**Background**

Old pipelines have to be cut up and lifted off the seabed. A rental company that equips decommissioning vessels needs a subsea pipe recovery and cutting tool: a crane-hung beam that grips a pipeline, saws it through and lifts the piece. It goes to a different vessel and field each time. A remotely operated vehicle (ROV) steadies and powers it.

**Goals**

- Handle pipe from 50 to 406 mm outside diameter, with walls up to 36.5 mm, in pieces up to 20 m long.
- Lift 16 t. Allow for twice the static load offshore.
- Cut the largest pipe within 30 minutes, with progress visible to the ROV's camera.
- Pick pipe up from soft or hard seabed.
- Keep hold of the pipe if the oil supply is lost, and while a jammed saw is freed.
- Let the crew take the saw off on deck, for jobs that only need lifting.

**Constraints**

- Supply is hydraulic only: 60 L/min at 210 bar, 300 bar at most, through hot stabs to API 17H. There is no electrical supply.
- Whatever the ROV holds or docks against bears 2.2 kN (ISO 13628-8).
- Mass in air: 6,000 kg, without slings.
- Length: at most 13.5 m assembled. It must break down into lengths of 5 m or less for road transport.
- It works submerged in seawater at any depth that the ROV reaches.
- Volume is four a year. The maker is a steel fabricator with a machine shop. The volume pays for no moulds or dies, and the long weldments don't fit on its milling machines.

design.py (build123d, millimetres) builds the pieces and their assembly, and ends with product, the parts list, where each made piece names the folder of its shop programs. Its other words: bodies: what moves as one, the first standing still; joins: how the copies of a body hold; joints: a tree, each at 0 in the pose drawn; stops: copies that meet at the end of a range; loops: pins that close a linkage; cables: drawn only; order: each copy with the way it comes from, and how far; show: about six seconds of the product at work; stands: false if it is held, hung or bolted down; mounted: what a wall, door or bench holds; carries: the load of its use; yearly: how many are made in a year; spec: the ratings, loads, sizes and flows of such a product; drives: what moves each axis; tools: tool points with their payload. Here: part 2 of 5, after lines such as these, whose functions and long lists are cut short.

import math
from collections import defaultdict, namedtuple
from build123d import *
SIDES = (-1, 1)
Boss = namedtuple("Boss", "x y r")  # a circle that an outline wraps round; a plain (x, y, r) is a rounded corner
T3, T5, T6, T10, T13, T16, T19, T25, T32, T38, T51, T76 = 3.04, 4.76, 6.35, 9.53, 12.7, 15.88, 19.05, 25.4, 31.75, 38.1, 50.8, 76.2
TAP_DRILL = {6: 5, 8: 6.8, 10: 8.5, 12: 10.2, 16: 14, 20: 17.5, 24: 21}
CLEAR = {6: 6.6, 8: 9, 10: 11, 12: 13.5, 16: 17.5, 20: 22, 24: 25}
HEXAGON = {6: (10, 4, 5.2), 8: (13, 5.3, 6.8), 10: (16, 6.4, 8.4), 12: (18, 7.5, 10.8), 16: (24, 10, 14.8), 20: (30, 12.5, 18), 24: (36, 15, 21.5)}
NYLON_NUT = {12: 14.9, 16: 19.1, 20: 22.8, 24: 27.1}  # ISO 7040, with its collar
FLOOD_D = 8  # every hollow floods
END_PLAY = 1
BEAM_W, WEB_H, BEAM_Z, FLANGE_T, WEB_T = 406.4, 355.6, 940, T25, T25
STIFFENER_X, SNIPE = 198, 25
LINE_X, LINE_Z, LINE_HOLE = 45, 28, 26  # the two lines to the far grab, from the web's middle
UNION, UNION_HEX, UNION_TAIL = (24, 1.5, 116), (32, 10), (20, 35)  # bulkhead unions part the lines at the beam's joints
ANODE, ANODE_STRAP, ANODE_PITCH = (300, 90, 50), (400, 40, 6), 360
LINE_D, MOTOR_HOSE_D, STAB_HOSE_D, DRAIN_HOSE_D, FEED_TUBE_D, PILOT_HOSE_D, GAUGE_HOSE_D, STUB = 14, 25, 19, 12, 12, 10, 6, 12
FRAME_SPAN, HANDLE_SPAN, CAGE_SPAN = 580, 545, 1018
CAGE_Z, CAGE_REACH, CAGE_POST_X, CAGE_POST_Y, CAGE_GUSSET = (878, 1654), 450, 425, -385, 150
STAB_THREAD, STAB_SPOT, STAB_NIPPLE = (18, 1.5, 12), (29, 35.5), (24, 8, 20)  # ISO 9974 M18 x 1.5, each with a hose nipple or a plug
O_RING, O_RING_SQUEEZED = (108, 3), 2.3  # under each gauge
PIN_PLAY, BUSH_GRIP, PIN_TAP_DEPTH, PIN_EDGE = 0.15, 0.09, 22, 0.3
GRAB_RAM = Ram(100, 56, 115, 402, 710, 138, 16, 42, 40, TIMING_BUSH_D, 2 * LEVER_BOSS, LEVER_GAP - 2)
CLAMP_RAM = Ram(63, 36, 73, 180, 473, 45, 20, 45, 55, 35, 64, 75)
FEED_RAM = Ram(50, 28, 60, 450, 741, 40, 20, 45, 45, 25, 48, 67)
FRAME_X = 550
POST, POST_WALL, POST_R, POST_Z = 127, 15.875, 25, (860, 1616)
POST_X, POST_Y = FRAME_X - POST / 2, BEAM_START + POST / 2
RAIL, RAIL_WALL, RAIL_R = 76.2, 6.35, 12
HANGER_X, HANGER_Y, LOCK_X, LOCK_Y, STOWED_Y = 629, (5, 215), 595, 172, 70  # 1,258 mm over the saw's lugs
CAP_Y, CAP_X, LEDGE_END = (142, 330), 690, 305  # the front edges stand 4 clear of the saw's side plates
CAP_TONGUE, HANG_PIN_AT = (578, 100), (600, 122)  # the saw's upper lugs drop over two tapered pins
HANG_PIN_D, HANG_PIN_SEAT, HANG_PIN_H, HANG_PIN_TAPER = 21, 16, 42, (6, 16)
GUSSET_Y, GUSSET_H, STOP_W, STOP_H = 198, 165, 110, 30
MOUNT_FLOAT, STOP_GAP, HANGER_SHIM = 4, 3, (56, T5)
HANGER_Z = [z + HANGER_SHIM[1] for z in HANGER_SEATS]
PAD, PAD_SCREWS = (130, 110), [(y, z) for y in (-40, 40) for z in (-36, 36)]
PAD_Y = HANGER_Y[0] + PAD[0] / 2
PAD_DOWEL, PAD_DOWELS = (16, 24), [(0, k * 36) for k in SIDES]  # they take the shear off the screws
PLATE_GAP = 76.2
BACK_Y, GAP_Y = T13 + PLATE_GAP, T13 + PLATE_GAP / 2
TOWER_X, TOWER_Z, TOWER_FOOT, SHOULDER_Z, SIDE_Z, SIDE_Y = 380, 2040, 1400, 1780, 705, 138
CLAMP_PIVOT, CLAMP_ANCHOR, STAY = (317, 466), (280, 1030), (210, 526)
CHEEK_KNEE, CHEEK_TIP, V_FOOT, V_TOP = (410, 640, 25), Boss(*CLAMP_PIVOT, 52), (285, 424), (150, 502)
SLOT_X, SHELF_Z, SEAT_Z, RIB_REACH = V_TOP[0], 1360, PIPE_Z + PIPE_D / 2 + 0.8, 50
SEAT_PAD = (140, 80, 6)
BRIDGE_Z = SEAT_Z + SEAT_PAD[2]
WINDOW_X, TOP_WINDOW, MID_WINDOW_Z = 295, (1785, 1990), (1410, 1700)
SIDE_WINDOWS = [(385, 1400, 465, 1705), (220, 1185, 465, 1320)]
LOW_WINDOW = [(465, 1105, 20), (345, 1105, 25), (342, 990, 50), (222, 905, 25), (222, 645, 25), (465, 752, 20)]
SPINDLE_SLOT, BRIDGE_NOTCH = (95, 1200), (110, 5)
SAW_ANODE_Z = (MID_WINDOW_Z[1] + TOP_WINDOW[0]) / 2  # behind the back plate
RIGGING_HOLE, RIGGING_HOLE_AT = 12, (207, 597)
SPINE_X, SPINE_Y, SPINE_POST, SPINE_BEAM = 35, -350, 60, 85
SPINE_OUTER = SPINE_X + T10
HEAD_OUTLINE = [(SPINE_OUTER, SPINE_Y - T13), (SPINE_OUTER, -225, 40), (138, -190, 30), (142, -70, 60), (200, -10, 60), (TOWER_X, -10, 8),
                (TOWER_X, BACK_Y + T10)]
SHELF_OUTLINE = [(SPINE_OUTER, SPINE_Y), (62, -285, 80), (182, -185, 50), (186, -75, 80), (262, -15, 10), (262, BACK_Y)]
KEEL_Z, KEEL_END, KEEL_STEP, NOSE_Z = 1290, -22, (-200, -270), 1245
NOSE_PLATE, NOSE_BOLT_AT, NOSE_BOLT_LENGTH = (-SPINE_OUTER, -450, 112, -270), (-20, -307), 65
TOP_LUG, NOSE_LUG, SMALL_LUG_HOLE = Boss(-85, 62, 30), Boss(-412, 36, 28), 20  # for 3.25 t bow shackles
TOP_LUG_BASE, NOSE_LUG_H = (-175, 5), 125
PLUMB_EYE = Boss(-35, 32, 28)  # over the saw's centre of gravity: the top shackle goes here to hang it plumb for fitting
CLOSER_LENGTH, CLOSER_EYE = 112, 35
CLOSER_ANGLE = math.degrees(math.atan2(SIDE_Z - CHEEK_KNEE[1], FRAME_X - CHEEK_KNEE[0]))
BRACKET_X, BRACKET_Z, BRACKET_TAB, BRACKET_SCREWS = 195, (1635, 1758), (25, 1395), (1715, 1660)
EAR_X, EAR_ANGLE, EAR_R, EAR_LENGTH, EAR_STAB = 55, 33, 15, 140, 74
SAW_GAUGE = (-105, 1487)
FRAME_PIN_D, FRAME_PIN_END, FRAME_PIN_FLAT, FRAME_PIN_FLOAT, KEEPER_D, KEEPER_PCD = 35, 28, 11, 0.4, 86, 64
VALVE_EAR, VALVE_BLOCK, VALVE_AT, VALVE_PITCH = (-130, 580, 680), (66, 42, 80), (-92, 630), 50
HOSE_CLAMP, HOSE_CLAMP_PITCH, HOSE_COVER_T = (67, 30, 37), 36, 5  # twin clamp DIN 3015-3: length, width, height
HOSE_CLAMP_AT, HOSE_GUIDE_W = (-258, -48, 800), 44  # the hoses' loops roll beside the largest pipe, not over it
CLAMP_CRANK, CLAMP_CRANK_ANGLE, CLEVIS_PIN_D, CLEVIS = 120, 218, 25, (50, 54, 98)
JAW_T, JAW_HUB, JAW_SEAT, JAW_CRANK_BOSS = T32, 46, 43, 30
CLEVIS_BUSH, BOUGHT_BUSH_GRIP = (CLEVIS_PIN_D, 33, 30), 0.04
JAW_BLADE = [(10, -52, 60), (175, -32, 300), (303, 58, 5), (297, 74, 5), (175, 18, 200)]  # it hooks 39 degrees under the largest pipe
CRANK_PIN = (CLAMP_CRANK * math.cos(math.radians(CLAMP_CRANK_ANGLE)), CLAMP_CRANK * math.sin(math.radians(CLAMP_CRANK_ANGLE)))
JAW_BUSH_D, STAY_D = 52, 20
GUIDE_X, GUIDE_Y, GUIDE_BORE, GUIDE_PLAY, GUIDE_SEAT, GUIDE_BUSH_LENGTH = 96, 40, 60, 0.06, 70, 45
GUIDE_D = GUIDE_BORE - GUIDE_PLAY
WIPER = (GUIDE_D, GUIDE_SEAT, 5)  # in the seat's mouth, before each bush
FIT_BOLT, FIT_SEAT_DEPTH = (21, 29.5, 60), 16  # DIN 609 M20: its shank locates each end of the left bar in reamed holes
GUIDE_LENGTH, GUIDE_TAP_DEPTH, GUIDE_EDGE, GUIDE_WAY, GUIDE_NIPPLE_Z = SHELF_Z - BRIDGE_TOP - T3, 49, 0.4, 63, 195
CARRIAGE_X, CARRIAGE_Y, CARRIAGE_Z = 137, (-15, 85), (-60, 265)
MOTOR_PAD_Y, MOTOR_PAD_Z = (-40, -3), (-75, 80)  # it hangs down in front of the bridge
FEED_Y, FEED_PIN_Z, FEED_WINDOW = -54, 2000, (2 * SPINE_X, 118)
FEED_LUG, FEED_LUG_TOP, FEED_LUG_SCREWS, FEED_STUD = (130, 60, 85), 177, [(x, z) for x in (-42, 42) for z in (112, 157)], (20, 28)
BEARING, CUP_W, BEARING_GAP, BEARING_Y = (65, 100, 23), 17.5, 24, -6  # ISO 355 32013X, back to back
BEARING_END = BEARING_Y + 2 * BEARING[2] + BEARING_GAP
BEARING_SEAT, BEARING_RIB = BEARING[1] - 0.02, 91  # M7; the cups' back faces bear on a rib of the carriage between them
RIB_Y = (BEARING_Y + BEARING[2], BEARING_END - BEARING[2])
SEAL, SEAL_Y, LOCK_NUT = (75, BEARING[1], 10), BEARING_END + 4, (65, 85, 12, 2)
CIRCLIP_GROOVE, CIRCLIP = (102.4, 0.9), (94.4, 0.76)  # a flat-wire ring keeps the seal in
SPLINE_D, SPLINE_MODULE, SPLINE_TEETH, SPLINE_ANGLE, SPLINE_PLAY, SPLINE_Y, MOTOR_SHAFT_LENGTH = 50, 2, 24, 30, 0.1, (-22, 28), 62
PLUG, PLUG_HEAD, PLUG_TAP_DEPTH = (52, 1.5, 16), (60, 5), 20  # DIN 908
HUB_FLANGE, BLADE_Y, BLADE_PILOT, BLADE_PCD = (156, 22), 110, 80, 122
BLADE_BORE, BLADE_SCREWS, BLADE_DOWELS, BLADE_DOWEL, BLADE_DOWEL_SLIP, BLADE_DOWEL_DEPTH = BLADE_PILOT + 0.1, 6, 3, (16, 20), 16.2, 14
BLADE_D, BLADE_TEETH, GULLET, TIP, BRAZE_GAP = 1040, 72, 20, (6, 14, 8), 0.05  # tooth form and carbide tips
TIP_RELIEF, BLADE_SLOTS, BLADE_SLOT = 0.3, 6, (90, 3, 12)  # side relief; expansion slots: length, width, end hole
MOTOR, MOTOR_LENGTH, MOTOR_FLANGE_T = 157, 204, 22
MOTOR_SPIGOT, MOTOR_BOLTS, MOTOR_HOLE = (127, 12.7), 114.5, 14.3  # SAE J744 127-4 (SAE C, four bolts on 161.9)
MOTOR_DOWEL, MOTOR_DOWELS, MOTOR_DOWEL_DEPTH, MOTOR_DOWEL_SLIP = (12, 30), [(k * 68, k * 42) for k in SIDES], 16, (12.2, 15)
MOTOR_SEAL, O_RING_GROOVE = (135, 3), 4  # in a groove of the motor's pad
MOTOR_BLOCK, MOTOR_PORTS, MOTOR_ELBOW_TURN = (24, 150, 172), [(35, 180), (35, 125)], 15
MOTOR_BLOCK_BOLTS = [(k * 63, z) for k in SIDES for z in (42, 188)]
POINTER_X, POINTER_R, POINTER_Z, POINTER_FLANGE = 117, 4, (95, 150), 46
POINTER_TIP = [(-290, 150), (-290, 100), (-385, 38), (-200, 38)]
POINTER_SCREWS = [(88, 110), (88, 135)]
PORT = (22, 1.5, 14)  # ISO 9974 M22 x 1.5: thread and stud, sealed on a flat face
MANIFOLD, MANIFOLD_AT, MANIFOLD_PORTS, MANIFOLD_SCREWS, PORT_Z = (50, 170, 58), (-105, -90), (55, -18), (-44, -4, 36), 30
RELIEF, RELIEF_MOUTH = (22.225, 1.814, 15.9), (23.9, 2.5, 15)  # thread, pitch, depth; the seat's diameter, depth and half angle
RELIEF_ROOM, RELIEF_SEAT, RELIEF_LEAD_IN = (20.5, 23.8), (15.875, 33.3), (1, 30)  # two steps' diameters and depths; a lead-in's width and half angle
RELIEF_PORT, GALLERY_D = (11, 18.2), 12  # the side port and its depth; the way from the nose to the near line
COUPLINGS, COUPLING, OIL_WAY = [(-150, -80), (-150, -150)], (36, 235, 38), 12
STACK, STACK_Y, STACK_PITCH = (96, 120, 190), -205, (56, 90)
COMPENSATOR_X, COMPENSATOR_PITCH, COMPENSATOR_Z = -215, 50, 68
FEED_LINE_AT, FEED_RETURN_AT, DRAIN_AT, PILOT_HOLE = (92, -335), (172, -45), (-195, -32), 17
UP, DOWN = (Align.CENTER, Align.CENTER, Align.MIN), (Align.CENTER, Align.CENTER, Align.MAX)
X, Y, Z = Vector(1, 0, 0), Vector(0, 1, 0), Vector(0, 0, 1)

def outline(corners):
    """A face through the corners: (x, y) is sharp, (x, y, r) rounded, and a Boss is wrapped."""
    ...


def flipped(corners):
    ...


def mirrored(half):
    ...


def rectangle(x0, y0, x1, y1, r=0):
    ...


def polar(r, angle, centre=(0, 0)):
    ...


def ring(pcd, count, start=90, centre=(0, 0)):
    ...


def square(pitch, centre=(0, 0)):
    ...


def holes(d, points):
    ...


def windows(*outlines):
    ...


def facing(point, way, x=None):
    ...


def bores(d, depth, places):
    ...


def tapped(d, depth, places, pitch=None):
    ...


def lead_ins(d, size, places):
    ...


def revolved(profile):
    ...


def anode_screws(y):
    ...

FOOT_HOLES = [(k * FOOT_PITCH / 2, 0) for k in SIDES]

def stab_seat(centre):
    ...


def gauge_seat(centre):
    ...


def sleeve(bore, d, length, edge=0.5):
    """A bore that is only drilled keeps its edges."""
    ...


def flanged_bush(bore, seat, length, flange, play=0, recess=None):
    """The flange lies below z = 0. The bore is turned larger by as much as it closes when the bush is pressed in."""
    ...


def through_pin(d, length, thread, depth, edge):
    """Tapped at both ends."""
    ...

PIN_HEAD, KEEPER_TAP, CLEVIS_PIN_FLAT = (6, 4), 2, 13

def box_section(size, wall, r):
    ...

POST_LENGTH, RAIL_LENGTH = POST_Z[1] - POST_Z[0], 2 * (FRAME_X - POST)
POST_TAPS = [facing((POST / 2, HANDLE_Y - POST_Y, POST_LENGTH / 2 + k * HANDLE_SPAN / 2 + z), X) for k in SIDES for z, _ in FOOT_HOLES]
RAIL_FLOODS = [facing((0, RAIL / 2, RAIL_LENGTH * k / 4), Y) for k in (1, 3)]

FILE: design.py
def make_adapter_post():
    """The handle's holes lie evenly about its middle, so that one post serves both sides."""
    with BuildPart() as piece:
        extrude(box_section(POST, POST_WALL, POST_R), amount=POST_LENGTH)
        bores(16, POST / 2, POST_TAPS)
    return piece.part


def make_adapter_rail():
    with BuildPart() as piece:
        extrude(box_section(RAIL, RAIL_WALL, RAIL_R), amount=RAIL_LENGTH)
        bores(FLOOD_D, RAIL / 2, RAIL_FLOODS)
    return piece.part


def post_cap(front, x, end, pins=()):
    """Closes the post, and carries a lug of the saw."""
    with BuildPart() as piece:
        with BuildSketch():
            add(outline([*front, (HANGER_X, HANGER_Y[1] - 5), (x, (HANGER_Y[1] + end) / 2, 20), (x, end, 20), (CAP_INNER, end, 10)]))
            holes(CLEAR[20], [(LOCK_X, LOCK_Y)])
            holes(4 * FLOOD_D, [(POST_X, POST_Y)])
            holes(HANG_PIN_SEAT, pins)
        extrude(amount=T16)
    return piece.part


CAP_INNER = FRAME_X - POST - 10


def make_adapter_cap():
    front = [(CAP_INNER, CAP_Y[0], 10), (CAP_TONGUE[0], CAP_Y[0], 5), (*CAP_TONGUE, 15), (HANGER_X, CAP_TONGUE[1], 15)]
    return post_cap(front, CAP_X, CAP_Y[1], [HANG_PIN_AT])


def make_adapter_ledge():
    """The saw's side plate leans on its front edge until the saw is drawn plumb and bolted."""
    return post_cap([(CAP_INNER, CAP_Y[0], 10), (HANGER_X, CAP_Y[0], 10)], LOCK_X, LEDGE_END)


HANG_PIN = [(0, 1 - T16), (HANG_PIN_SEAT / 2 - 1, 1 - T16), (HANG_PIN_SEAT / 2 + 0.02, 3 - T16), (HANG_PIN_SEAT / 2 + 0.02, 0), (HANG_PIN_D / 2, 0),
            (HANG_PIN_D / 2, HANG_PIN_H - HANG_PIN_TAPER[1]), (HANG_PIN_D / 2 - HANG_PIN_TAPER[0], HANG_PIN_H), (0, HANG_PIN_H)]


def make_hang_pin():
    """Locates the saw, and keeps it from tipping off until the bolts are in."""
    return revolved(HANG_PIN)


def make_adapter_gusset():
    wide = HANGER_X - FRAME_X
    with BuildPart() as piece:
        with BuildSketch():
            add(outline([(0, -SNIPE / 2), (0, -GUSSET_H), (T10, -GUSSET_H), (wide, -T10), (wide, 0), (SNIPE / 2, 0)]))
        extrude(amount=T10)
    return piece.part


def make_adapter_stop():
    """The saw's upper lug is pushed against it, which brings its hole over the pin's taper."""
    with BuildPart() as piece:
        with BuildSketch():
            add(outline(mirrored([(STOP_W / 2, 0), (STOP_W / 2, STOP_H, 12)])))
        extrude(amount=T13)
    return piece.part


# Saw frame

def saw_plate_half(x):
    return [CHEEK_TIP, CHEEK_KNEE, (x, SIDE_Z - (FRAME_X - x) * math.tan(math.radians(CLOSER_ANGLE))), (x, SHOULDER_Z), (TOWER_X, SHOULDER_Z, 12),
            (TOWER_X, TOWER_Z)]


def saw_plate_windows():
    sides = [*(rectangle(*w, 25) for w in SIDE_WINDOWS), LOW_WINDOW]
    windows(rectangle(-WINDOW_X, TOP_WINDOW[0], WINDOW_X, TOP_WINDOW[1], 22), *sides, *map(flipped, sides))


FRAME_PINS = [(side * x, z) for x, z in (CLAMP_PIVOT, CLAMP_ANCHOR) for side in SIDES]
STAYS = [(side * STAY[0], STAY[1]) for side in SIDES]


def keeper_turn(centre):
    return 90 if centre[1] == CLAMP_PIVOT[1] else 180 * (centre[0] < 0)


def keeper_screws(centre):
    return ring(KEEPER_PCD, 3, keeper_turn(centre), centre)


def make_front_plate():
    opening = [(WINDOW_X, MID_WINDOW_Z[1], 22), (WINDOW_X, SHELF_Z, 22), (SLOT_X, SHELF_Z), V_TOP]
    with BuildPart() as piece:
        with BuildSketch():
            add(outline(mirrored(opening + saw_plate_half(FRAME_X))))
            saw_plate_windows()
            holes(FRAME_PIN_D, FRAME_PINS)
            holes(6, [p for pin in FRAME_PINS for p in keeper_screws(pin)])
            holes(CLEAR[8], STAYS)
            holes(RIGGING_HOLE, [(side * RIGGING_HOLE_AT[0], RIGGING_HOLE_AT[1]) for side in SIDES])
            holes(CLEAR[16], [(side * CAGE_SPAN / 2, z + step) for side in SIDES for z in CAGE_Z for step, _ in FOOT_HOLES])
        extrude(amount=T13)
    return piece.part


def make_back_plate():
    half, high = SPINDLE_SLOT
    with BuildPart() as piece:
        with BuildSketch():
            add(outline(mirrored([(half, high, 60), (half, BRIDGE_Z), *saw_plate_half(FRAME_X - T13)])))
            saw_plate_windows()
            windows(rectangle(-WINDOW_X, MID_WINDOW_Z[0], WINDOW_X, MID_WINDOW_Z[1], 22))
            holes(FRAME_PIN_END, FRAME_PINS)
            holes(8, STAYS)
            holes(12, [(x, SAW_ANODE_Z) for x, _ in anode_screws(0)])
        extrude(amount=T10)
    return piece.part


def make_side_plate():
    with BuildPart() as piece:
        with BuildSketch():
            add(outline(rectangle(T13, SIDE_Z, SIDE_Y, SHOULDER_Z)))
            for d, points in ((10, PAD_SCREWS), (PAD_DOWEL[0], PAD_DOWELS)):
                holes(d, [(PAD_Y + y, lug_z + T16 / 2 + z) for lug_z in HANGER_Z for y, z in points])
        extrude(amount=T13)
    return piece.part


def strip(length, width, t):
    with BuildPart() as piece:
        with BuildSketch():
            Rectangle(length, width, align=(Align.MIN, Align.CENTER))
        extrude(amount=t)
    return piece.part


def make_tower_side():
    return strip(TOWER_Z - TOWER_FOOT, PLATE_GAP, T10)


def make_shoulder_plate():
    return strip(FRAME_X - T13 - TOWER_X, PLATE_GAP, T10)


def make_closing_plate():
    with BuildPart() as piece:
        with BuildSketch():
            Rectangle(CLOSER_LENGTH, PLATE_GAP, align=(Align.MIN, Align.CENTER))
            holes(8, [(CLOSER_EYE, 0)])
        extrude(amount=T10)
    return piece.part


MANIFOLD_BOLTS = [(MANIFOLD_AT[0], MANIFOLD_AT[1] + y) for y in MANIFOLD_SCREWS]
GUIDES = [(side * GUIDE_X, GUIDE_Y) for side in SIDES]
STACK_SCREWS = [(k * STACK_PITCH[0] / 2, STACK_Y + k * STACK_PITCH[1] / 2) for k in SIDES]
COMPENSATOR_SCREWS = [(COMPENSATOR_X + k * COMPENSATOR_PITCH / 2, GAP_Y) for k in SIDES]


def make_head_plate():
    with BuildPart() as piece:
        with BuildSketch():
            add(outline(mirrored(HEAD_OUTLINE)))
            holes(CLEAR[8], MANIFOLD_BOLTS)
        extrude(amount=T10)
    return piece.part


def make_shelf():
    """Holds the guide bars' upper ends; the feed cylinder goes up through its window."""
    with BuildPart() as piece:
        with BuildSketch():
            add(outline(mirrored(SHELF_OUTLINE)))
            with Locations((0, FEED_Y + FEED_RAM.outer / 2 + 4)):
                RectangleRounded(*FEED_WINDOW, 4, align=(Align.CENTER, Align.MAX), mode=Mode.SUBTRACT)
            holes(FIT_BOLT[0], GUIDES)
            holes(CLEAR[24], COUPLINGS)
            holes(CLEAR[8], COMPENSATOR_SCREWS)
            holes(8, STACK_SCREWS)
            holes(PILOT_HOLE, [FEED_RETURN_AT, DRAIN_AT])
        extrude(amount=T13)
    return piece.part


def make_bridge():
    """Holds the guide bars' lower ends, and the pad against which the saw's clamp presses the pipe."""
    with BuildPart() as piece:
        with BuildSketch():
            Rectangle(2 * (SLOT_X - T10), BACK_Y, align=(Align.CENTER, Align.MIN))
            holes(FIT_BOLT[0], GUIDES)
            with Locations((0, BACK_Y)):  # clears the spindle's flange
                RectangleRounded(BRIDGE_NOTCH[0], 2 * BRIDGE_NOTCH[1], 4, mode=Mode.SUBTRACT)
        extrude(amount=T19)
    return piece.part


def make_seat_pad():
    """It gives where the weldments put the saw's seat lower than the near grab's."""
    with BuildPart() as piece:
        with BuildSketch():
            RectangleRounded(*SEAT_PAD[:2], 8)
        extrude(amount=SEAT_PAD[2])
    return piece.part


def make_slot_rib():
    with BuildPart() as piece:
        with BuildSketch():
            add(outline([(-RIB_REACH, V_TOP[1]), (T13, V_TOP[1]), (T13, BRIDGE_Z), (BACK_Y, BRIDGE_Z), (BACK_Y, SHELF_Z), (-RIB_REACH, SHELF_Z)]))
        extrude(amount=T10)
    return piece.part


SEAT_STRIP_LENGTH = round(math.dist(V_FOOT, V_TOP)) - 8


def make_seat_strip():
    with BuildPart() as piece:
        with BuildSketch():
            add(outline([(0, 0), (SEAT_STRIP_LENGTH, 0), (SEAT_STRIP_LENGTH, RIB_REACH), (0, T10)]))
        extrude(amount=T10)
    return piece.part


def make_spine_plate():
    foot, under = SHELF_Z + T13, TOWER_Z - SPINE_BEAM
    with BuildPart() as piece:
        with BuildSketch():
            add(outline([(0, TOWER_Z), (SPINE_Y, TOWER_Z), (SPINE_Y, foot), (SPINE_Y + SPINE_POST, foot), (SPINE_Y + SPINE_POST, under, 30),
                         (0, under)]))
            holes(FEED_RAM.eye_bore, [(FEED_Y, FEED_PIN_Z)])
        extrude(amount=T10)
    return piece.part


def make_keel_plate():
    with BuildPart() as piece:
        with BuildSketch():
            add(outline([(KEEL_END, SHELF_Z), (SPINE_Y, SHELF_Z), (SPINE_Y, NOSE_Z), (KEEL_STEP[1], NOSE_Z), (KEEL_STEP[0], KEEL_Z, 60),
                         (KEEL_END, KEEL_Z, 20)]))
        extrude(amount=T10)
    return piece.part


def make_spine_face():
    with BuildPart() as piece:
        with BuildSketch():
            add(outline(rectangle(-SPINE_OUTER, NOSE_Z, SPINE_OUTER, TOWER_Z)))
            holes(10, [(0, z) for z in BRACKET_SCREWS])
        extrude(amount=T13)
    return piece.part


def make_nose_plate():
    with BuildPart() as piece:
        with BuildSketch():
            add(outline(rectangle(*NOSE_PLATE, 8)))
            holes(PILOT_HOLE, [FEED_LINE_AT])
            holes(12, [NOSE_BOLT_AT])
        extrude(amount=T13)
    return piece.part


def make_top_lug():
    with BuildPart() as piece:
        with BuildSketch():
            add(outline([(TOP_LUG_BASE[0], 0), (TOP_LUG_BASE[1], 0), (TOP_LUG_BASE[1], T10), PLUMB_EYE, TOP_LUG, (TOP_LUG_BASE[0], T10)]))
            holes(SMALL_LUG_HOLE, [TOP_LUG[:2], PLUMB_EYE[:2]])
        extrude(amount=T19)
    return piece.part


def make_nose_lug():
    face = SPINE_Y - T13
    with BuildPart() as piece:
        with BuildSketch():
            add(outline([(face, 0), (face, NOSE_LUG_H), (face - T10, NOSE_LUG_H), NOSE_LUG, (NOSE_LUG.x - NOSE_LUG.r, 0)]))
            holes(SMALL_LUG_HOLE, [NOSE_LUG[:2]])
        extrude(amount=T19)
    return piece.part


VALVE_SCREWS = [(VALVE_AT[0], VALVE_AT[1] + k * VALVE_PITCH / 2) for k in SIDES]


def make_valve_ear():
    with BuildPart() as piece:
        with BuildSketch():
            add(outline([(-RIB_REACH, VALVE_EAR[1]), (-RIB_REACH, VALVE_EAR[2]), (VALVE_EAR[0], VALVE_EAR[2], 15), (VALVE_EAR[0], VALVE_EAR[1], 15)]))
            holes(CLEAR[8], VALVE_SCREWS)
        extrude(amount=T10)
    return piece.part


def make_hose_guide():
    """An arm on the slot's rib, for the split clamp that holds the motor's hoses above their loops. Its origin is the clamp's bolt."""
    with BuildPart() as piece:
        with BuildSketch():
            add(outline(rectangle(-HOSE_CLAMP[0] / 2 - 4, -HOSE_GUIDE_W / 2, -SLOT_X - HOSE_CLAMP_AT[0], HOSE_GUIDE_W / 2)))
            fillet(vertices().group_by(Axis.X)[0], 8)
            holes(8, [(0, 0)])
        extrude(amount=T13)
    return piece.part


def make_hanger_pad():
    with BuildPart() as piece:
        with BuildSketch():
            RectangleRounded(*PAD, 10)
            holes(CLEAR[10], PAD_SCREWS)
            holes(PAD_DOWEL[0], PAD_DOWELS)
        extrude(amount=T13)
    return piece.part


def hanger_lug(slot):
    """Rests on the adapter; its holes take the lock bolt, the pin and a spare bolt."""
    with BuildPart() as piece:
        with BuildSketch():
            add(outline([(FRAME_X + T13, HANGER_Y[0]), (HANGER_X, HANGER_Y[0], 25), (HANGER_X, HANGER_Y[1], 12), (FRAME_X + T13, HANGER_Y[1])]))
            holes(20 + 2 * MOUNT_FLOAT, [(LOCK_X, LOCK_Y)])
            holes(CLEAR[20], [HANG_PIN_AT, (LOCK_X, STOWED_Y)])
            if slot:
                with Locations(HANG_PIN_AT):
                    SlotCenterToCenter(slot, CLEAR[20], mode=Mode.SUBTRACT)
        extrude(amount=T16)
    return piece.part


def make_hanger_lug():
    return hanger_lug(2 * MOUNT_FLOAT)


def make_pilot_lug():
    """The upper left one: its round hole alone places the saw across the beam."""
    return hanger_lug(0)


def make_hanger_shim():
    """Its thickness is chosen on fitting, from 0 to twice that drawn, so that all four lugs land and the saw's seat is level with the grab's."""
    with BuildPart() as piece:
        with BuildSketch():
            Circle(HANGER_SHIM[0] / 2)
            holes(CLEAR[20], [(0, 0)])
        extrude(amount=HANGER_SHIM[1])
    return piece.part


EAR_MID = (EAR_X + BRACKET_X) / 2
EAR_PLANE = Plane((0, BRACKET_Z[1] + EAR_R * math.sin(math.radians(EAR_ANGLE)), EAR_R * (math.cos(math.radians(EAR_ANGLE)) - 1)), x_dir=X,
                  z_dir=Z.rotate(Axis.X, -EAR_ANGLE))


def bracket_body():
    """The stab bracket up to where its ears start to bend."""
    low, bend = BRACKET_Z
    notch = bend - T10
    with BuildSketch() as sketch:
        add(outline([(-BRACKET_X, BRACKET_TAB[1], 12), (*BRACKET_TAB, 12), (BRACKET_TAB[0], low, 12), (BRACKET_X, low, 12), (BRACKET_X, bend),
                     (EAR_X, bend), (EAR_X, notch, 4),
                     (-EAR_X, notch, 4), (-EAR_X, bend), (-BRACKET_X, bend)]))
        holes(CLEAR[10], [(0, z) for z in BRACKET_SCREWS])
        gauge_seat(SAW_GAUGE)
    return sketch.sketch


def bracket_ears():
    with BuildSketch() as sketch:
        for side in SIDES:
            add(outline([(side * EAR_X, 0), (side * BRACKET_X, 0), (side * BRACKET_X, EAR_LENGTH, 30), (side * EAR_X, EAR_LENGTH, 30)]))
            stab_seat((side * EAR_MID, EAR_STAB))
    return sketch.sketch


def make_stab_bracket():
    with BuildPart() as piece:
        extrude(bracket_body(), amount=T10)
        for root in piece.faces().filter_by(Axis.Y).group_by(Axis.Y)[-1]:
            revolve(root, Axis((0, BRACKET_Z[1], -EAR_R), -X), EAR_ANGLE)
        extrude(EAR_PLANE * bracket_ears(), amount=T10)
    return piece.part


# Saw clamp

def make_clamp_jaw():
    """The left one, about its pivot."""
    with BuildPart() as piece:
        with BuildSketch():
            add(outline([Boss(*CRANK_PIN, JAW_CRANK_BOSS), *JAW_BLADE, Boss(0, 0, JAW_HUB)]))
            holes(JAW_SEAT, [(0, 0)])
            holes(CLEVIS_BUSH[1], [CRANK_PIN])
        extrude(amount=JAW_T)
    return piece.part


JAW_BUSH = flanged_bush(FRAME_PIN_D, JAW_SEAT, JAW_T / 2 - 0.7, (JAW_BUSH_D, (PLATE_GAP - JAW_T - END_PLAY) / 2))
STAY_TUBE = sleeve(CLEAR[8], STAY_D, PLATE_GAP)
FRAME_PIN_NOSE = T5 + 8
FRAME_PIN_SHANK, FRAME_PIN_STEP = (FRAME_PIN_D - PIN_PLAY) / 2, (FRAME_PIN_END - PIN_PLAY) / 2
FRAME_PIN = [(0, -FRAME_PIN_NOSE), (FRAME_PIN_STEP - 1, -FRAME_PIN_NOSE), (FRAME_PIN_STEP, 1 - FRAME_PIN_NOSE), (FRAME_PIN_STEP, FRAME_PIN_FLOAT),
             (FRAME_PIN_SHANK - 0.5, FRAME_PIN_FLOAT), (FRAME_PIN_SHANK, FRAME_PIN_FLOAT + 0.5),
             (FRAME_PIN_SHANK, BACK_Y - 1), (FRAME_PIN_SHANK - 1, BACK_Y), (FRAME_PIN_STEP, BACK_Y), (FRAME_PIN_STEP, BACK_Y + T10),
             (FRAME_PIN_STEP - 1, BACK_Y + T10 + 1), (0, BACK_Y + T10 + 1)]
GREASE_OUTLET, NIPPLE_DEPTH = 3, 10
GREASE_DEPTH = FRAME_PIN_NOSE + GAP_Y + GREASE_OUTLET


def make_jaw_bush():
    return revolved(JAW_BUSH)


def make_stay():
    return revolved(STAY_TUBE)


def make_frame_pin():
    """Held between the back plate and its keeper, which keys its flat; grease goes in at the nose and comes out at the middle."""
    nose = Rot(180, 0, 0) * Pos(0, 0, FRAME_PIN_NOSE)
    with BuildPart() as piece:
        add(revolved(FRAME_PIN))
        with Locations((-FRAME_PIN_FLAT, 0, FRAME_PIN_FLOAT)):
            Box(FRAME_PIN_D, FRAME_PIN_D, FRAME_PIN_D, align=(Align.MAX, Align.CENTER, Align.MAX), mode=Mode.SUBTRACT)
        tapped(8, NIPPLE_DEPTH, [nose])
        bores(TAP_DRILL[8], GREASE_DEPTH, [nose])
        bores(GREASE_OUTLET, FRAME_PIN_SHANK, [facing((FRAME_PIN_SHANK, 0, GAP_Y), X)])
    return piece.part


def make_pin_keeper():
    with BuildPart() as piece:
        with BuildSketch():
            Circle(KEEPER_D / 2)
            holes(FRAME_PIN_END + 0.5, [(0, 0)])
            with Locations((FRAME_PIN_FLAT + 0.3, 0)):
                Rectangle(FRAME_PIN_FLAT, FRAME_PIN_END, align=(Align.MIN, Align.CENTER))
            holes(CLEAR[6], ring(KEEPER_PCD, 3, 0))
        extrude(amount=T5)
    return piece.part


# Feed

GUIDE_ENDS = [facing((0, 0, k * GUIDE_LENGTH / 2), k * Z) for k in SIDES]


def make_guide_bar():
    with BuildPart() as piece:
        add(through_pin(GUIDE_D, GUIDE_LENGTH, 20, GUIDE_TAP_DEPTH, GUIDE_EDGE))
        bores(FIT_BOLT[0], FIT_SEAT_DEPTH, GUIDE_ENDS)
    return piece.part


def make_guide_shim():
    """Its thickness is chosen on fitting, to suit the welded frame."""
    with BuildPart() as piece:
        with BuildSketch():
            Circle(GUIDE_WAY / 2)
            holes(CLEAR[20], [(0, 0)])
        extrude(amount=T3)
    return piece.part


GUIDE_BUSH_SUNK = WIPER[2] + 1
GUIDE_SEAT_DEPTH = GUIDE_BUSH_SUNK + GUIDE_BUSH_LENGTH
GUIDE_BUSH = sleeve(GUIDE_BORE + BUSH_GRIP, GUIDE_SEAT + BUSH_GRIP, GUIDE_BUSH_LENGTH, 0.8)


def make_guide_bush():
    """The bore is turned larger by as much as it closes when the bush is pressed in."""
    return revolved(GUIDE_BUSH)


MOTOR_SCREWS, MOTOR_TAP_DEPTH = square(MOTOR_BOLTS), 25
MOTOR_DOWEL_DRILL = (MOTOR_DOWEL[0] - 0.3, MOTOR_DOWEL_DEPTH + 2)  # it leaves room for the reamer's lead
CARRIAGE_TAPS = [(12, 25, FEED_LUG_SCREWS), (8, 16, POINTER_SCREWS)]
GUIDE_NIPPLES, GUIDE_NIPPLE_DEPTH = [(x, GUIDE_NIPPLE_Z) for x, _ in GUIDES], 9  # they fill the room between each bar's bushes


def make_carriage():
    """One block about the spindle's axis: motor pad, oil-filled bearing housing and slide."""
    (front, back), (low, high), pad = CARRIAGE_Y, CARRIAGE_Z, MOTOR_PAD_Y[0]
    on_front = lambda points, y=front: [facing((x, y, z), -Y) for x, z in points]
    ends = [facing((x, y, z), way) for x, y in GUIDES for z, way in ((high, Z), (low, -Z))]
    with BuildPart() as piece:
        with BuildSketch(Plane.YZ):
            add(outline(rectangle(front, low, back, high)))
            add(outline(rectangle(pad, MOTOR_PAD_Z[0], MOTOR_PAD_Y[1], MOTOR_PAD_Z[1])))
        extrude(amount=CARRIAGE_X, both=True)
        bores(BEARING_RIB, back - front, on_front([(0, 0)]))
        for d, depth, end in ((MOTOR_SPIGOT[0], front - pad, on_front([(0, 0)], pad)), (BEARING_SEAT, RIB_Y[0] - front, on_front([(0, 0)])),
                              (BEARING_SEAT, back - RIB_Y[1], [facing((0, back, 0), Y)])):
            bores(d, depth, end)
            lead_ins(d, 1, end)
        with Locations(facing((0, pad, 0), Y)):
            add(make_ring(sum(MOTOR_SEAL) - O_RING_GROOVE, sum(MOTOR_SEAL) + O_RING_GROOVE, O_RING_SQUEEZED), mode=Mode.SUBTRACT)
        bores(*CIRCLIP_GROOVE, [facing((0, SEAL_Y + SEAL[2], 0), -Y)])
        bores(GUIDE_WAY, high - low, [Pos(x, y, high) for x, y in GUIDES])
        bores(GUIDE_SEAT, GUIDE_SEAT_DEPTH, ends)
        lead_ins(GUIDE_SEAT, 1, ends)
        tapped(12, MOTOR_TAP_DEPTH, on_front(MOTOR_SCREWS, pad))
        bores(*MOTOR_DOWEL_DRILL, on_front(MOTOR_DOWELS, pad))
        bores(MOTOR_DOWEL[0], MOTOR_DOWEL_DEPTH, on_front(MOTOR_DOWELS, pad))
        for d, depth, points in CARRIAGE_TAPS:
            tapped(d, depth, on_front(points))
        bores(8, GUIDE_NIPPLE_DEPTH, on_front(GUIDE_NIPPLES))
        bores(TAP_DRILL[8], GUIDE_Y - front, on_front(GUIDE_NIPPLES))
    return piece.part


FEED_LUG_TAP = FEED_STUD[1] + 5


def make_feed_lug():
    """Takes the feed cylinder's rod; it shares the carriage's coordinates."""
    with BuildPart() as piece:
        with Locations((0, CARRIAGE_Y[0], FEED_LUG_TOP)):
            Box(*FEED_LUG, align=(Align.CENTER, Align.MAX, Align.MAX))
        bores(CLEAR[12], FEED_LUG[1], [facing((x, CARRIAGE_Y[0], z), Y) for x, z in FEED_LUG_SCREWS])
        tapped(FEED_STUD[0], FEED_LUG_TAP, [Pos(0, FEED_Y, FEED_LUG_TOP)])
    return piece.part


POINTER_ROOT = -POINTER_R - T3  # where the pointer's flat ends and its bend starts


def pointer_blade():
    return outline([(POINTER_ROOT, POINTER_Z[0]), (POINTER_ROOT, POINTER_Z[1]), *POINTER_TIP[:2], (*POINTER_TIP[2], 2), (*POINTER_TIP[3], 30),
                    (-60, POINTER_Z[0], 30)])


def pointer_flange():
    """x counts from the end of the bend."""
    with BuildSketch() as sketch:
        add(outline([(0, POINTER_Z[0]), (POINTER_FLANGE - POINTER_R, POINTER_Z[0], 6), (POINTER_FLANGE - POINTER_R, POINTER_Z[1], 6),
                     (0, POINTER_Z[1])]))
        holes(CLEAR[8], [(POINTER_X - POINTER_R - x, z) for x, z in POINTER_SCREWS])
    return sketch.sketch


def make_pointer():
    """Shows the ROV's camera how deep the blade stands."""
    with BuildPart() as piece:
        extrude(pointer_blade(), amount=T3)
        revolve(piece.faces().sort_by(Axis.X)[-1], Axis((POINTER_ROOT, 0, -POINTER_R), Y), 90)
        extrude(Plane((-T3, 0, -POINTER_R), x_dir=-Z, z_dir=X) * pointer_flange(), amount=T3)
    return piece.part


# Spindle: its Z is the product's y

SPLINE_PITCH_D = SPLINE_TEETH * SPLINE_MODULE
SPLINE_SHIFT = (SPLINE_D - SPLINE_PITCH_D - 1.1 * SPLINE_MODULE) / 2

def spline(shaft=False):
    """The corners of the spline in the spindle, or on the motor's shaft. Each involute is drawn as two chords."""
    inner, outer = (2.2, 0.2) if shaft else (2, 0)  # modules under the spline's diameter
    angle = math.radians(SPLINE_ANGLE)
    thick = math.pi * SPLINE_MODULE / 2 + 2 * SPLINE_SHIFT * math.tan(angle) - SPLINE_PLAY * shaft
    involute = lambda a: math.tan(a) - a
    half = lambda d: math.degrees(thick / SPLINE_PITCH_D + involute(angle) - involute(math.acos(SPLINE_PITCH_D * math.cos(angle) / d)))
    flank = (SPLINE_D - inner * SPLINE_MODULE, SPLINE_PITCH_D, SPLINE_D - outer * SPLINE_MODULE)
    return [polar(d / 2, 360 * k / SPLINE_TEETH + side * half(d)) for k in range(SPLINE_TEETH) for side in SIDES for d in flank[::-side]]


FLANGE_Y, PILOT_END = BLADE_Y - HUB_FLANGE[1], BLADE_Y + T6 + 4
JOURNAL, THREAD_END, THREAD_RELIEF = BEARING[0] / 2 + 0.01, BEARING_Y + 2, (3, 1.5)
SPLINE_BORE = SPLINE_D - 2 * SPLINE_MODULE - 0.5  # the broach sizes it
SPINDLE_OUTSIDE = [(BEARING[0] / 2 - 1.5, SPLINE_Y[0]), (BEARING[0] / 2, SPLINE_Y[0] + 1.5), (BEARING[0] / 2, THREAD_END - THREAD_RELIEF[0]),
                   (JOURNAL, THREAD_END), (JOURNAL, BEARING_END), (SEAL[0] / 2 - 1, BEARING_END),
                   (SEAL[0] / 2, BEARING_END + 2.5), (SEAL[0] / 2, FLANGE_Y), (HUB_FLANGE[0] / 2 - 1, FLANGE_Y), (HUB_FLANGE[0] / 2, FLANGE_Y + 1)]
SPINDLE_FACE = [(BLADE_PILOT / 2 - 1, PILOT_END), (BLADE_PILOT / 2, PILOT_END - 1), (BLADE_PILOT / 2, BLADE_Y), (HUB_FLANGE[0] / 2 - 1, BLADE_Y),
                (HUB_FLANGE[0] / 2, BLADE_Y - 1)]
SPINDLE_BORE = PLUG[0] - PLUG[1]
SPINDLE_INSIDE = [(SPINDLE_BORE / 2, PILOT_END), (SPINDLE_BORE / 2, SPLINE_Y[1]), (SPLINE_BORE / 2, SPLINE_Y[1])]
BLADE_BOLTS, BLADE_PINS = ring(BLADE_PCD, BLADE_SCREWS, 0), ring(BLADE_PCD, BLADE_DOWELS, 30)


def make_spindle():
    with BuildPart() as piece:
        add(revolved([*SPINDLE_OUTSIDE, *reversed(SPINDLE_FACE), *SPINDLE_INSIDE, (SPLINE_BORE / 2, SPLINE_Y[0])]))
        with BuildSketch(Plane.XY.offset(THREAD_END)):  # relief behind the M65 x 2 thread
            Circle(BEARING[0])
            Circle(BEARING[0] / 2 - THREAD_RELIEF[1], mode=Mode.SUBTRACT)
        extrude(amount=-THREAD_RELIEF[0], mode=Mode.SUBTRACT)
        with BuildSketch(Plane.XY.offset(SPLINE_Y[0])):
            Polygon(*spline(), align=None)
        extrude(amount=SPLINE_Y[1] - SPLINE_Y[0], mode=Mode.SUBTRACT)
        bores(12, HUB_FLANGE[1], [Pos(x, y, BLADE_Y) for x, y in BLADE_BOLTS])
        bores(BLADE_DOWEL[0], BLADE_DOWEL_DEPTH, [Pos(x, y, BLADE_Y) for x, y in BLADE_PINS])
        bores(PLUG[0], PLUG_TAP_DEPTH, [Pos(0, 0, PILOT_END)])
    return piece.part


CONE_SPACER_SIZE = (BEARING[0] + 0.3, SEAL[0], BEARING_GAP)  # its length is ground to suit the bearings as measured, for 0.03 of preload
CONE_SPACER = sleeve(*CONE_SPACER_SIZE)


def make_cone_spacer():
    return revolved(CONE_SPACER)


TIP_SEAT = BLADE_D / 2 - TIP[1]


def make_blade():
    """A saw maker's blade: levelled, tensioned and face ground, with its tips ground after brazing. It cuts anticlockwise about Z."""
    back, rim, pitch = TIP[0], BLADE_D / 2 - 2, 2 * math.pi * BLADE_D / 2 / BLADE_TEETH
    root = BLADE_D / 2 - GULLET
    tooth = [(rim - 8, 14 - pitch), (rim, -back), (TIP_SEAT, -back), (TIP_SEAT, 0), (root, 1), (root, 9)]
    with BuildPart() as piece:
        with BuildSketch():
            Polygon(*[Vector(p).rotate(Axis.Z, 360 * k / BLADE_TEETH) for k in range(BLADE_TEETH) for p in tooth], align=None)
            long, wide, end = BLADE_SLOT
            for k in range(BLADE_SLOTS):
                with Locations(Rot(0, 0, 360 * k / BLADE_SLOTS) * Pos(root - long, 5)):
                    Rectangle(long + 1, wide, align=(Align.MIN, Align.CENTER), mode=Mode.SUBTRACT)
                    Circle(end / 2, mode=Mode.SUBTRACT)
            holes(BLADE_BORE, [(0, 0)])
            holes(CLEAR[12], BLADE_BOLTS)
            holes(BLADE_DOWEL_SLIP, BLADE_PINS)
        extrude(amount=T6)
    return piece.part


def make_blade_cap():
    """Clamps the blade, and shuts the dowels in."""
    with BuildPart() as piece:
        with BuildSketch():
            Circle(HUB_FLANGE[0] / 2)
            holes(BLADE_PILOT + 0.6, [(0, 0)])
            holes(CLEAR[12], BLADE_BOLTS)
        extrude(amount=T10)
    return piece.part


PORT_WAY, PORT_TAP, INLET_TAP, MANIFOLD_TAP = STAB_THREAD[0] - STAB_THREAD[1], PORT[2] + 2.5, STAB_THREAD[2] + 3, 13
GALLERY_DEPTH, RELIEF_DRILL = MANIFOLD[1] / 2 + min(MANIFOLD_PORTS), (15.5, RELIEF_SEAT[1] + 1)
RELIEF_INLET_Y, RELIEF_INLET_DEPTH = RELIEF_PORT[1] - MANIFOLD[1] / 2, INLET_TAP + 2.5


def make_manifold():
    """Turns the motor's two lines from below to the side. The relief's nose opens to the near line; a hose brings the far line to its side."""
    wide, long, high = MANIFOLD
    d, pitch, _ = PORT
    sides, unders = [facing((-wide / 2, y, PORT_Z), -X) for y in MANIFOLD_PORTS], [facing((0, y, 0), -Z) for y in MANIFOLD_PORTS]
    end, inlet = facing((0, -long / 2, PORT_Z), -Y), [facing((0, RELIEF_INLET_Y, 0), -Z)]
    (mouth, deep, angle), (lead, lead_angle) = RELIEF_MOUTH, RELIEF_LEAD_IN
    with BuildPart() as piece:
        Box(wide, long, high, align=UP)
        tapped(d, PORT_TAP, sides, pitch)
        bores(PORT_WAY, wide / 2 + 4, sides)
        bores(PORT_WAY, PORT_Z, unders)
        bores(STAB_THREAD[0], INLET_TAP, unders + inlet)
        bores(PORT_WAY, RELIEF_INLET_DEPTH, inlet)
        bores(RELIEF_PORT[0], PORT_Z, inlet)
        for step in (RELIEF[::2], RELIEF_ROOM, RELIEF_SEAT, RELIEF_DRILL, (GALLERY_D, GALLERY_DEPTH)):
            bores(*step, [end])
        with Locations(end):
            Cone(mouth / 2 - deep * math.tan(math.radians(angle)), mouth / 2, deep, align=DOWN, mode=Mode.SUBTRACT)
        with Locations(end * Pos(0, 0, -RELIEF_ROOM[1])):
            Cone(RELIEF_SEAT[0] / 2, RELIEF_SEAT[0] / 2 + lead, lead / math.tan(math.radians(lead_angle)), align=DOWN, mode=Mode.SUBTRACT)
        tapped(8, MANIFOLD_TAP, [Pos(0, y, high) for y in MANIFOLD_SCREWS])
    return piece.part


# Bought parts

def hexagon(af, high, z=0):
    with BuildPart() as piece:
        with BuildSketch(Plane.XY.offset(z)):
            RegularPolygon(af / 2, 6, major_radius=False)
        extrude(amount=high)
        edge = 0.052 * af + 0.3
        add(revolved([(0, z), (af / 2, z), (af * 0.6, z + edge), (af * 0.6, z + high - edge), (af / 2, z + high), (0, z + high)]),
            mode=Mode.INTERSECT)
    return piece.part


def shank(d, length):
    return revolved([(0, 0), (d / 2, 0), (d / 2, 0.6 - length), (d / 2 - 0.6, -length), (0, -length)])


def stubs(*ports):
    """Hose fittings on a bought unit; each port is (tip, way)."""
    with Locations(*[facing(*port) for port in ports]):
        Cylinder(7, STUB, align=DOWN)


def make_bolt(d, length):
    with BuildPart() as piece:
        add(hexagon(*HEXAGON[d][:2]))
        add(shank(d, length))
    return piece.part


def make_fit_bolt():
    d, plain, length = FIT_BOLT
    with BuildPart() as piece:
        add(make_bolt(20, length))
        add(shank(d, plain))
    return piece.part


def make_cap_screw(d, length):
    head = {6: 10, 8: 13, 10: 16, 12: 18, 16: 24}[d]
    with BuildPart() as piece:
        Cylinder(head / 2, d, align=UP)
        chamfer(piece.edges().sort_by(Axis.Z)[-1], d / 10)
        with BuildSketch(Plane.XY.offset(d)):
            RegularPolygon({6: 5, 8: 6, 10: 8, 12: 10, 16: 14}[d] / 2, 6, major_radius=False)
        extrude(amount=-0.55 * d, mode=Mode.SUBTRACT)
        add(shank(d, length))
    return piece.part


def make_nut(d):
    flats, _, high = HEXAGON[d]
    with BuildPart() as piece:
        add(hexagon(flats, high))
        with Locations((0, 0, high)):
            Cone(0.47 * flats, 0.4 * flats, NYLON_NUT[d] - high, align=UP)
        Hole(d / 2)
    return piece.part


def make_ring(bore, d, high):
    with BuildPart() as piece:
        Cylinder(d / 2, high, align=UP)
        Hole(bore / 2)
    return piece.part


def make_dowel(d, length):
    with BuildPart() as piece:
        Cylinder(d / 2, length, align=UP)
        chamfer(piece.edges().filter_by(GeomType.CIRCLE), d / 10)
    return piece.part


def make_nipple():
    with BuildPart() as piece:
        add(shank(8, 6))
        add(hexagon(9, 4))
        add(revolved([(0, 4), (3, 4), (2, 7), (3.2, 9), (2.2, 11), (0, 11)]))
    return piece.part


def make_eye_bolt():
    with BuildPart() as piece:
        add(shank(8, 13))
        Cone(10, 8, 6, align=UP)
        with Locations(facing((0, 0, 18), Y)):
            Torus(14, 4)
    return piece.part


def make_anode():
    with BuildPart() as piece:
        with BuildSketch():
            Rectangle(*ANODE_STRAP[:2])
            holes(CLEAR[12], anode_screws(0))
        extrude(amount=ANODE_STRAP[2])
        with BuildSketch():
            RectangleRounded(*ANODE[:2], 15)
        extrude(amount=ANODE[2], taper=8)
    return piece.part


LINE_CLAMP_H = LINE_X - WEB_T / 2 + LINE_D


def make_line_clamp():
    with BuildPart() as piece:
        Box(30, 2 * (LINE_Z + LINE_D) + 6, LINE_CLAMP_H, align=UP)
        Hole(CLEAR[8] / 2)
        bores(LINE_D + 1, 30, [facing((15, k * LINE_Z, LINE_X - WEB_T / 2), X) for k in SIDES])
    return piece.part


def make_union():
    """Its shank runs along -Z through both joint plates, with a hose tail at each end."""
    (d, _, length), (tail, out) = UNION, UNION_TAIL
    with BuildPart() as piece:
        add(hexagon(*UNION_HEX))
        add(shank(d, length))
        with Locations((0, 0, UNION_HEX[1] + out)):
            Cylinder(tail / 2, length + UNION_HEX[1] + 2 * out, align=DOWN)
        Hole(LINE_D / 4)
    return piece.part


def make_union_nut():
    with BuildPart() as piece:
        add(hexagon(*UNION_HEX))
        Hole(UNION[0] / 2)
    return piece.part


def make_port_nipple():
    flats, collar, high = STAB_NIPPLE
    with BuildPart() as piece:
        add(shank(STAB_THREAD[0], STAB_THREAD[2]))
        add(hexagon(flats, collar))
        Cylinder(flats / 2 - 1, high, align=UP)
        Hole(6)
    return piece.part


def screw_plug(d, length, head, socket):
    with BuildPart() as piece:
        add(shank(d, length))
        Cylinder(head[0] / 2, head[1], align=UP)
        with BuildSketch(Plane.XY.offset(head[1])):
            RegularPolygon(socket / 2, 6, major_radius=False)
        extrude(amount=-2 * head[1], mode=Mode.SUBTRACT)
    return piece.part


def make_port_plug():
    return screw_plug(STAB_THREAD[0], STAB_THREAD[2], (23, 4), 8)


def along_x(r, start, end, mode=Mode.ADD):
    with Locations(facing((start, 0, 0), X)):
        Cylinder(r, end - start, align=UP, mode=mode)


def ram_room(ram):
    """Where the bore starts and ends, from the base pin."""
    return ram.start + ram.cap, ram.start + ram.cap + ram.piston + ram.stroke


def ram_ports(ram):
    start, end = ram_room(ram)
    return start + 12, end - 12


RAM_PORT_H, RAM_VALVE, RAM_VALVE_BACK = 18, (100, 40, 56), 4


def make_barrel(ram, port_side=1):
    """Along X from the base pin, whose axis is Z. Its ports look toward port_side * Y."""
    start, end = ram_room(ram)
    with BuildPart() as piece:
        Cylinder(ram.eye_d / 2, ram.eye_w)
        Box(ram.start + 1, ram.eye_d * 0.7, min(ram.eye_w, ram.outer * 0.6), align=(Align.MIN, Align.CENTER, Align.CENTER))
        Hole(ram.eye_bore / 2)
        along_x(ram.outer / 2, ram.start, end + ram.gland)
        with Locations(*[facing((x, 0, 0), port_side * Y) for x in ram_ports(ram)]):
            Cylinder(12, ram.outer / 2 + RAM_PORT_H, align=UP)
        if ram is GRAB_RAM:  # the eye's grease nipple, the load-holding valve, and its pipe to the rod end
            add(facing((0.5 - ram.eye_d / 2, 0, 0), -X) * make_nipple())
            with Locations((start - RAM_VALVE_BACK, ram.outer / 2 - 10, 0)):
                Box(RAM_VALVE[0], RAM_VALVE[1] + 10, RAM_VALVE[2], align=(Align.MIN, Align.MIN, Align.CENTER))
            with Locations(facing((start, ram.outer / 2 + 9, 0), X)):
                Cylinder(6, end - start - 12, align=UP)
        else:
            bores(OIL_WAY / 2, RAM_PORT_H + ram.bore / 2,
                  [facing((x, port_side * (ram.outer / 2 + RAM_PORT_H), 0), port_side * Y) for x in ram_ports(ram)])
        along_x(ram.bore / 2, start, end, Mode.SUBTRACT)
        along_x(ram.rod / 2 + 0.05, end, end + ram.gland, Mode.SUBTRACT)
    return piece.part


def piston_rod(ram, end):
    """Along X, with the rod's pin or shoulder at the origin."""
    face = ram_room(ram)[0] - ram.shortest
    with BuildPart() as piece:
        along_x(ram.bore / 2 - 0.05, face, face + ram.piston)
        along_x(ram.rod / 2, face, end)
    return piece.part


def make_grab_rod():
    with BuildPart() as piece:
        add(piston_rod(GRAB_RAM, 0))
        Cylinder(GRAB_RAM.eye_d / 2, GRAB_RAM.eye_w)
        Hole(GRAB_RAM.eye_bore / 2)
        add(facing((GRAB_RAM.eye_d / 2 - 0.5, 0, 0), X) * make_nipple())
    return piece.part


def make_clamp_rod():
    d, wide, throat = CLEVIS
    with BuildPart() as piece:
        add(piston_rod(CLAMP_RAM, -throat))
        Cylinder(d / 2, wide)
        Box(throat + 18, d, wide, align=(Align.MAX, Align.CENTER, Align.CENTER))
        with Locations((-CLEVIS_PIN_FLAT - 0.3, 0, -wide / 2)):
            Box(T10, d / 2, PIN_HEAD[1], align=(Align.MAX, Align.CENTER, Align.MAX))
        Box(2 * throat, d, JAW_T + END_PLAY, mode=Mode.SUBTRACT)
        Hole(CLEVIS_PIN_D / 2)
    return piece.part


def make_feed_rod():
    with BuildPart() as piece:
        add(piston_rod(FEED_RAM, 0))
        along_x(FEED_STUD[0] / 2, 0, FEED_STUD[1])
    return piece.part


RACE = (43, 48.5)  # the cup's raceway at its back face and at its front face


def make_bearing_cone():
    bore, _, wide = BEARING
    return revolved([(bore / 2, 0), (RACE[0], 0), (RACE[1], CUP_W), (RACE[1], wide - 3), (bore / 2 + 8, wide), (bore / 2, wide)])


def make_bearing_cup():
    return revolved([(RACE[0] + 0.1, 0), (BEARING[1] / 2, 0), (BEARING[1] / 2, CUP_W), (RACE[1] + 0.1, CUP_W)])


def make_circlip():
    with BuildPart() as piece:
        add(make_ring(CIRCLIP[0], CIRCLIP_GROOVE[0], CIRCLIP[1]))
        Box(CIRCLIP_GROOVE[0], 8, CIRCLIP[1], align=(Align.MIN, Align.CENTER, Align.MIN), mode=Mode.SUBTRACT)
    return piece.part


def make_lock_nut():
    bore, d, high, _ = LOCK_NUT
    with BuildPart() as piece:
        add(revolved([(bore / 2, 0), (SEAL[0] / 2 + 2, 0), (d / 2, 3), (d / 2, high), (bore / 2, high)]))
        with PolarLocations(d / 2, 4):
            Box(6, 7, high, align=UP, mode=Mode.SUBTRACT)
    return piece.part


def make_spindle_plug():
    return screw_plug(PLUG[0], PLUG[2], PLUG_HEAD, 24)


def make_grommet(bore, hole, t=T13):
    r, seat, lip = (bore + 0.5) / 2, hole / 2, 2
    return revolved([(r, -lip), (seat + lip, -lip), (seat + lip, 0), (seat, 0), (seat, t), (seat + lip, t), (seat + lip, t + lip), (r, t + lip)])


def make_o_ring(bore, cord):
    with BuildPart() as piece:
        Torus((bore + cord) / 2, cord / 2)
    return piece.part


def make_carbide_tip():
    """In the blade's coordinates: 4 degrees of rake, 9 of clearance, and flanks that fall away behind the face."""
    thick, high, wide = TIP
    with BuildPart() as piece:
        with BuildSketch(Plane.XY.offset((T6 - wide) / 2)):
            Polygon((BRAZE_GAP, BRAZE_GAP - thick), (high - 1.1, BRAZE_GAP - thick), (high, 1), (BRAZE_GAP, 0), align=None)
        extrude(amount=wide)
        with BuildSketch(Plane.YZ):
            with Locations(((1 - thick) / 2, T6 / 2)):
                Polygon(*[(i * (thick + 1) / 2, k * (wide / 2 - TIP_RELIEF * (i < 0))) for i, k in ((-1, -1), (1, -1), (1, 1), (-1, 1))], align=None)
        extrude(amount=high, mode=Mode.INTERSECT)
    return piece.part


MOTOR_SIDE = -MOTOR / 2 - MOTOR_BLOCK[0]
MOTOR_DRAIN = (MOTOR_SIDE - STUB, -50, 70), -X  # its shaft seal is left out, so that case and bearings share their oil
MOTOR_SHAFT, MOTOR_COLLAR = (55, 50), (70, 15)  # the journal inside the motor, and a collar for its bearings


def make_motor():
    """Z points from the mounting face into the motor."""
    spigot, long = MOTOR_SPIGOT
    with BuildPart() as piece:
        for start, end in ((0, MOTOR_FLANGE_T), (MOTOR_LENGTH - 70, MOTOR_LENGTH)):
            with BuildSketch(Plane.XY.offset(start)):
                RectangleRounded(MOTOR, MOTOR, 16)
            extrude(amount=end - start)
        chamfer(piece.faces().sort_by(Axis.Z)[-1].edges(), 10)
        Cylinder(MOTOR / 2 - 3, MOTOR_LENGTH - 60, align=UP)
        with BuildSketch(Plane.XY.offset(MOTOR_LENGTH)):
            RectangleRounded(62, 62, 8)
        extrude(amount=6)
        with Locations((MOTOR_SIDE, 0, MOTOR_LENGTH - 4)):
            Box(MOTOR_BLOCK[0] + 4, *MOTOR_BLOCK[1:], align=(Align.MIN, Align.CENTER, Align.MAX))
        with Locations(*[facing((MOTOR_SIDE, y, z), -X) for y, z in MOTOR_BLOCK_BOLTS]):
            add(hexagon(*HEXAGON[8][:2]))
        add(shank(spigot - 0.05, long))
        bores(MOTOR_SHAFT[0] + 0.1, MOTOR_SHAFT[1], [facing((0, 0, -long), -Z)])
        bores(MOTOR_COLLAR[0] + 0.2, MOTOR_COLLAR[1] + 0.2, [Pos(0, 0, MOTOR_SHAFT[1] - long + 0.1)])
        bores(24, MOTOR_LENGTH - MOTOR_FLANGE_T, [Pos(x, y, MOTOR_LENGTH) for x, y in MOTOR_SCREWS])
        bores(MOTOR_HOLE, MOTOR_LENGTH, [Pos(x, y, MOTOR_LENGTH) for x, y in MOTOR_SCREWS])
        bores(*MOTOR_DOWEL_SLIP, [facing((x, y, 0), -Z) for x, y in MOTOR_DOWELS])
        bores(PORT[0], PORT_TAP, [facing((MOTOR_SIDE, y, z), -X) for y, z in MOTOR_PORTS])
        stubs(MOTOR_DRAIN)
    return piece.part


def make_motor_shaft():
    """In the spindle's coordinates."""
    root = MOTOR_PAD_Y[0] + MOTOR_SPIGOT[1]
    with BuildPart() as piece:
        with BuildSketch(Plane.XY.offset(root)):
            Polygon(*spline(shaft=True), align=None)
        extrude(amount=MOTOR_SHAFT_LENGTH - MOTOR_SPIGOT[1])
        with Locations((0, 0, root)):
            Cylinder(MOTOR_SHAFT[0] / 2, MOTOR_SHAFT[1], align=DOWN)
        with Locations((0, 0, root - MOTOR_SHAFT[1])):
            Cylinder(MOTOR_COLLAR[0] / 2, MOTOR_COLLAR[1], align=UP)
    return piece.part
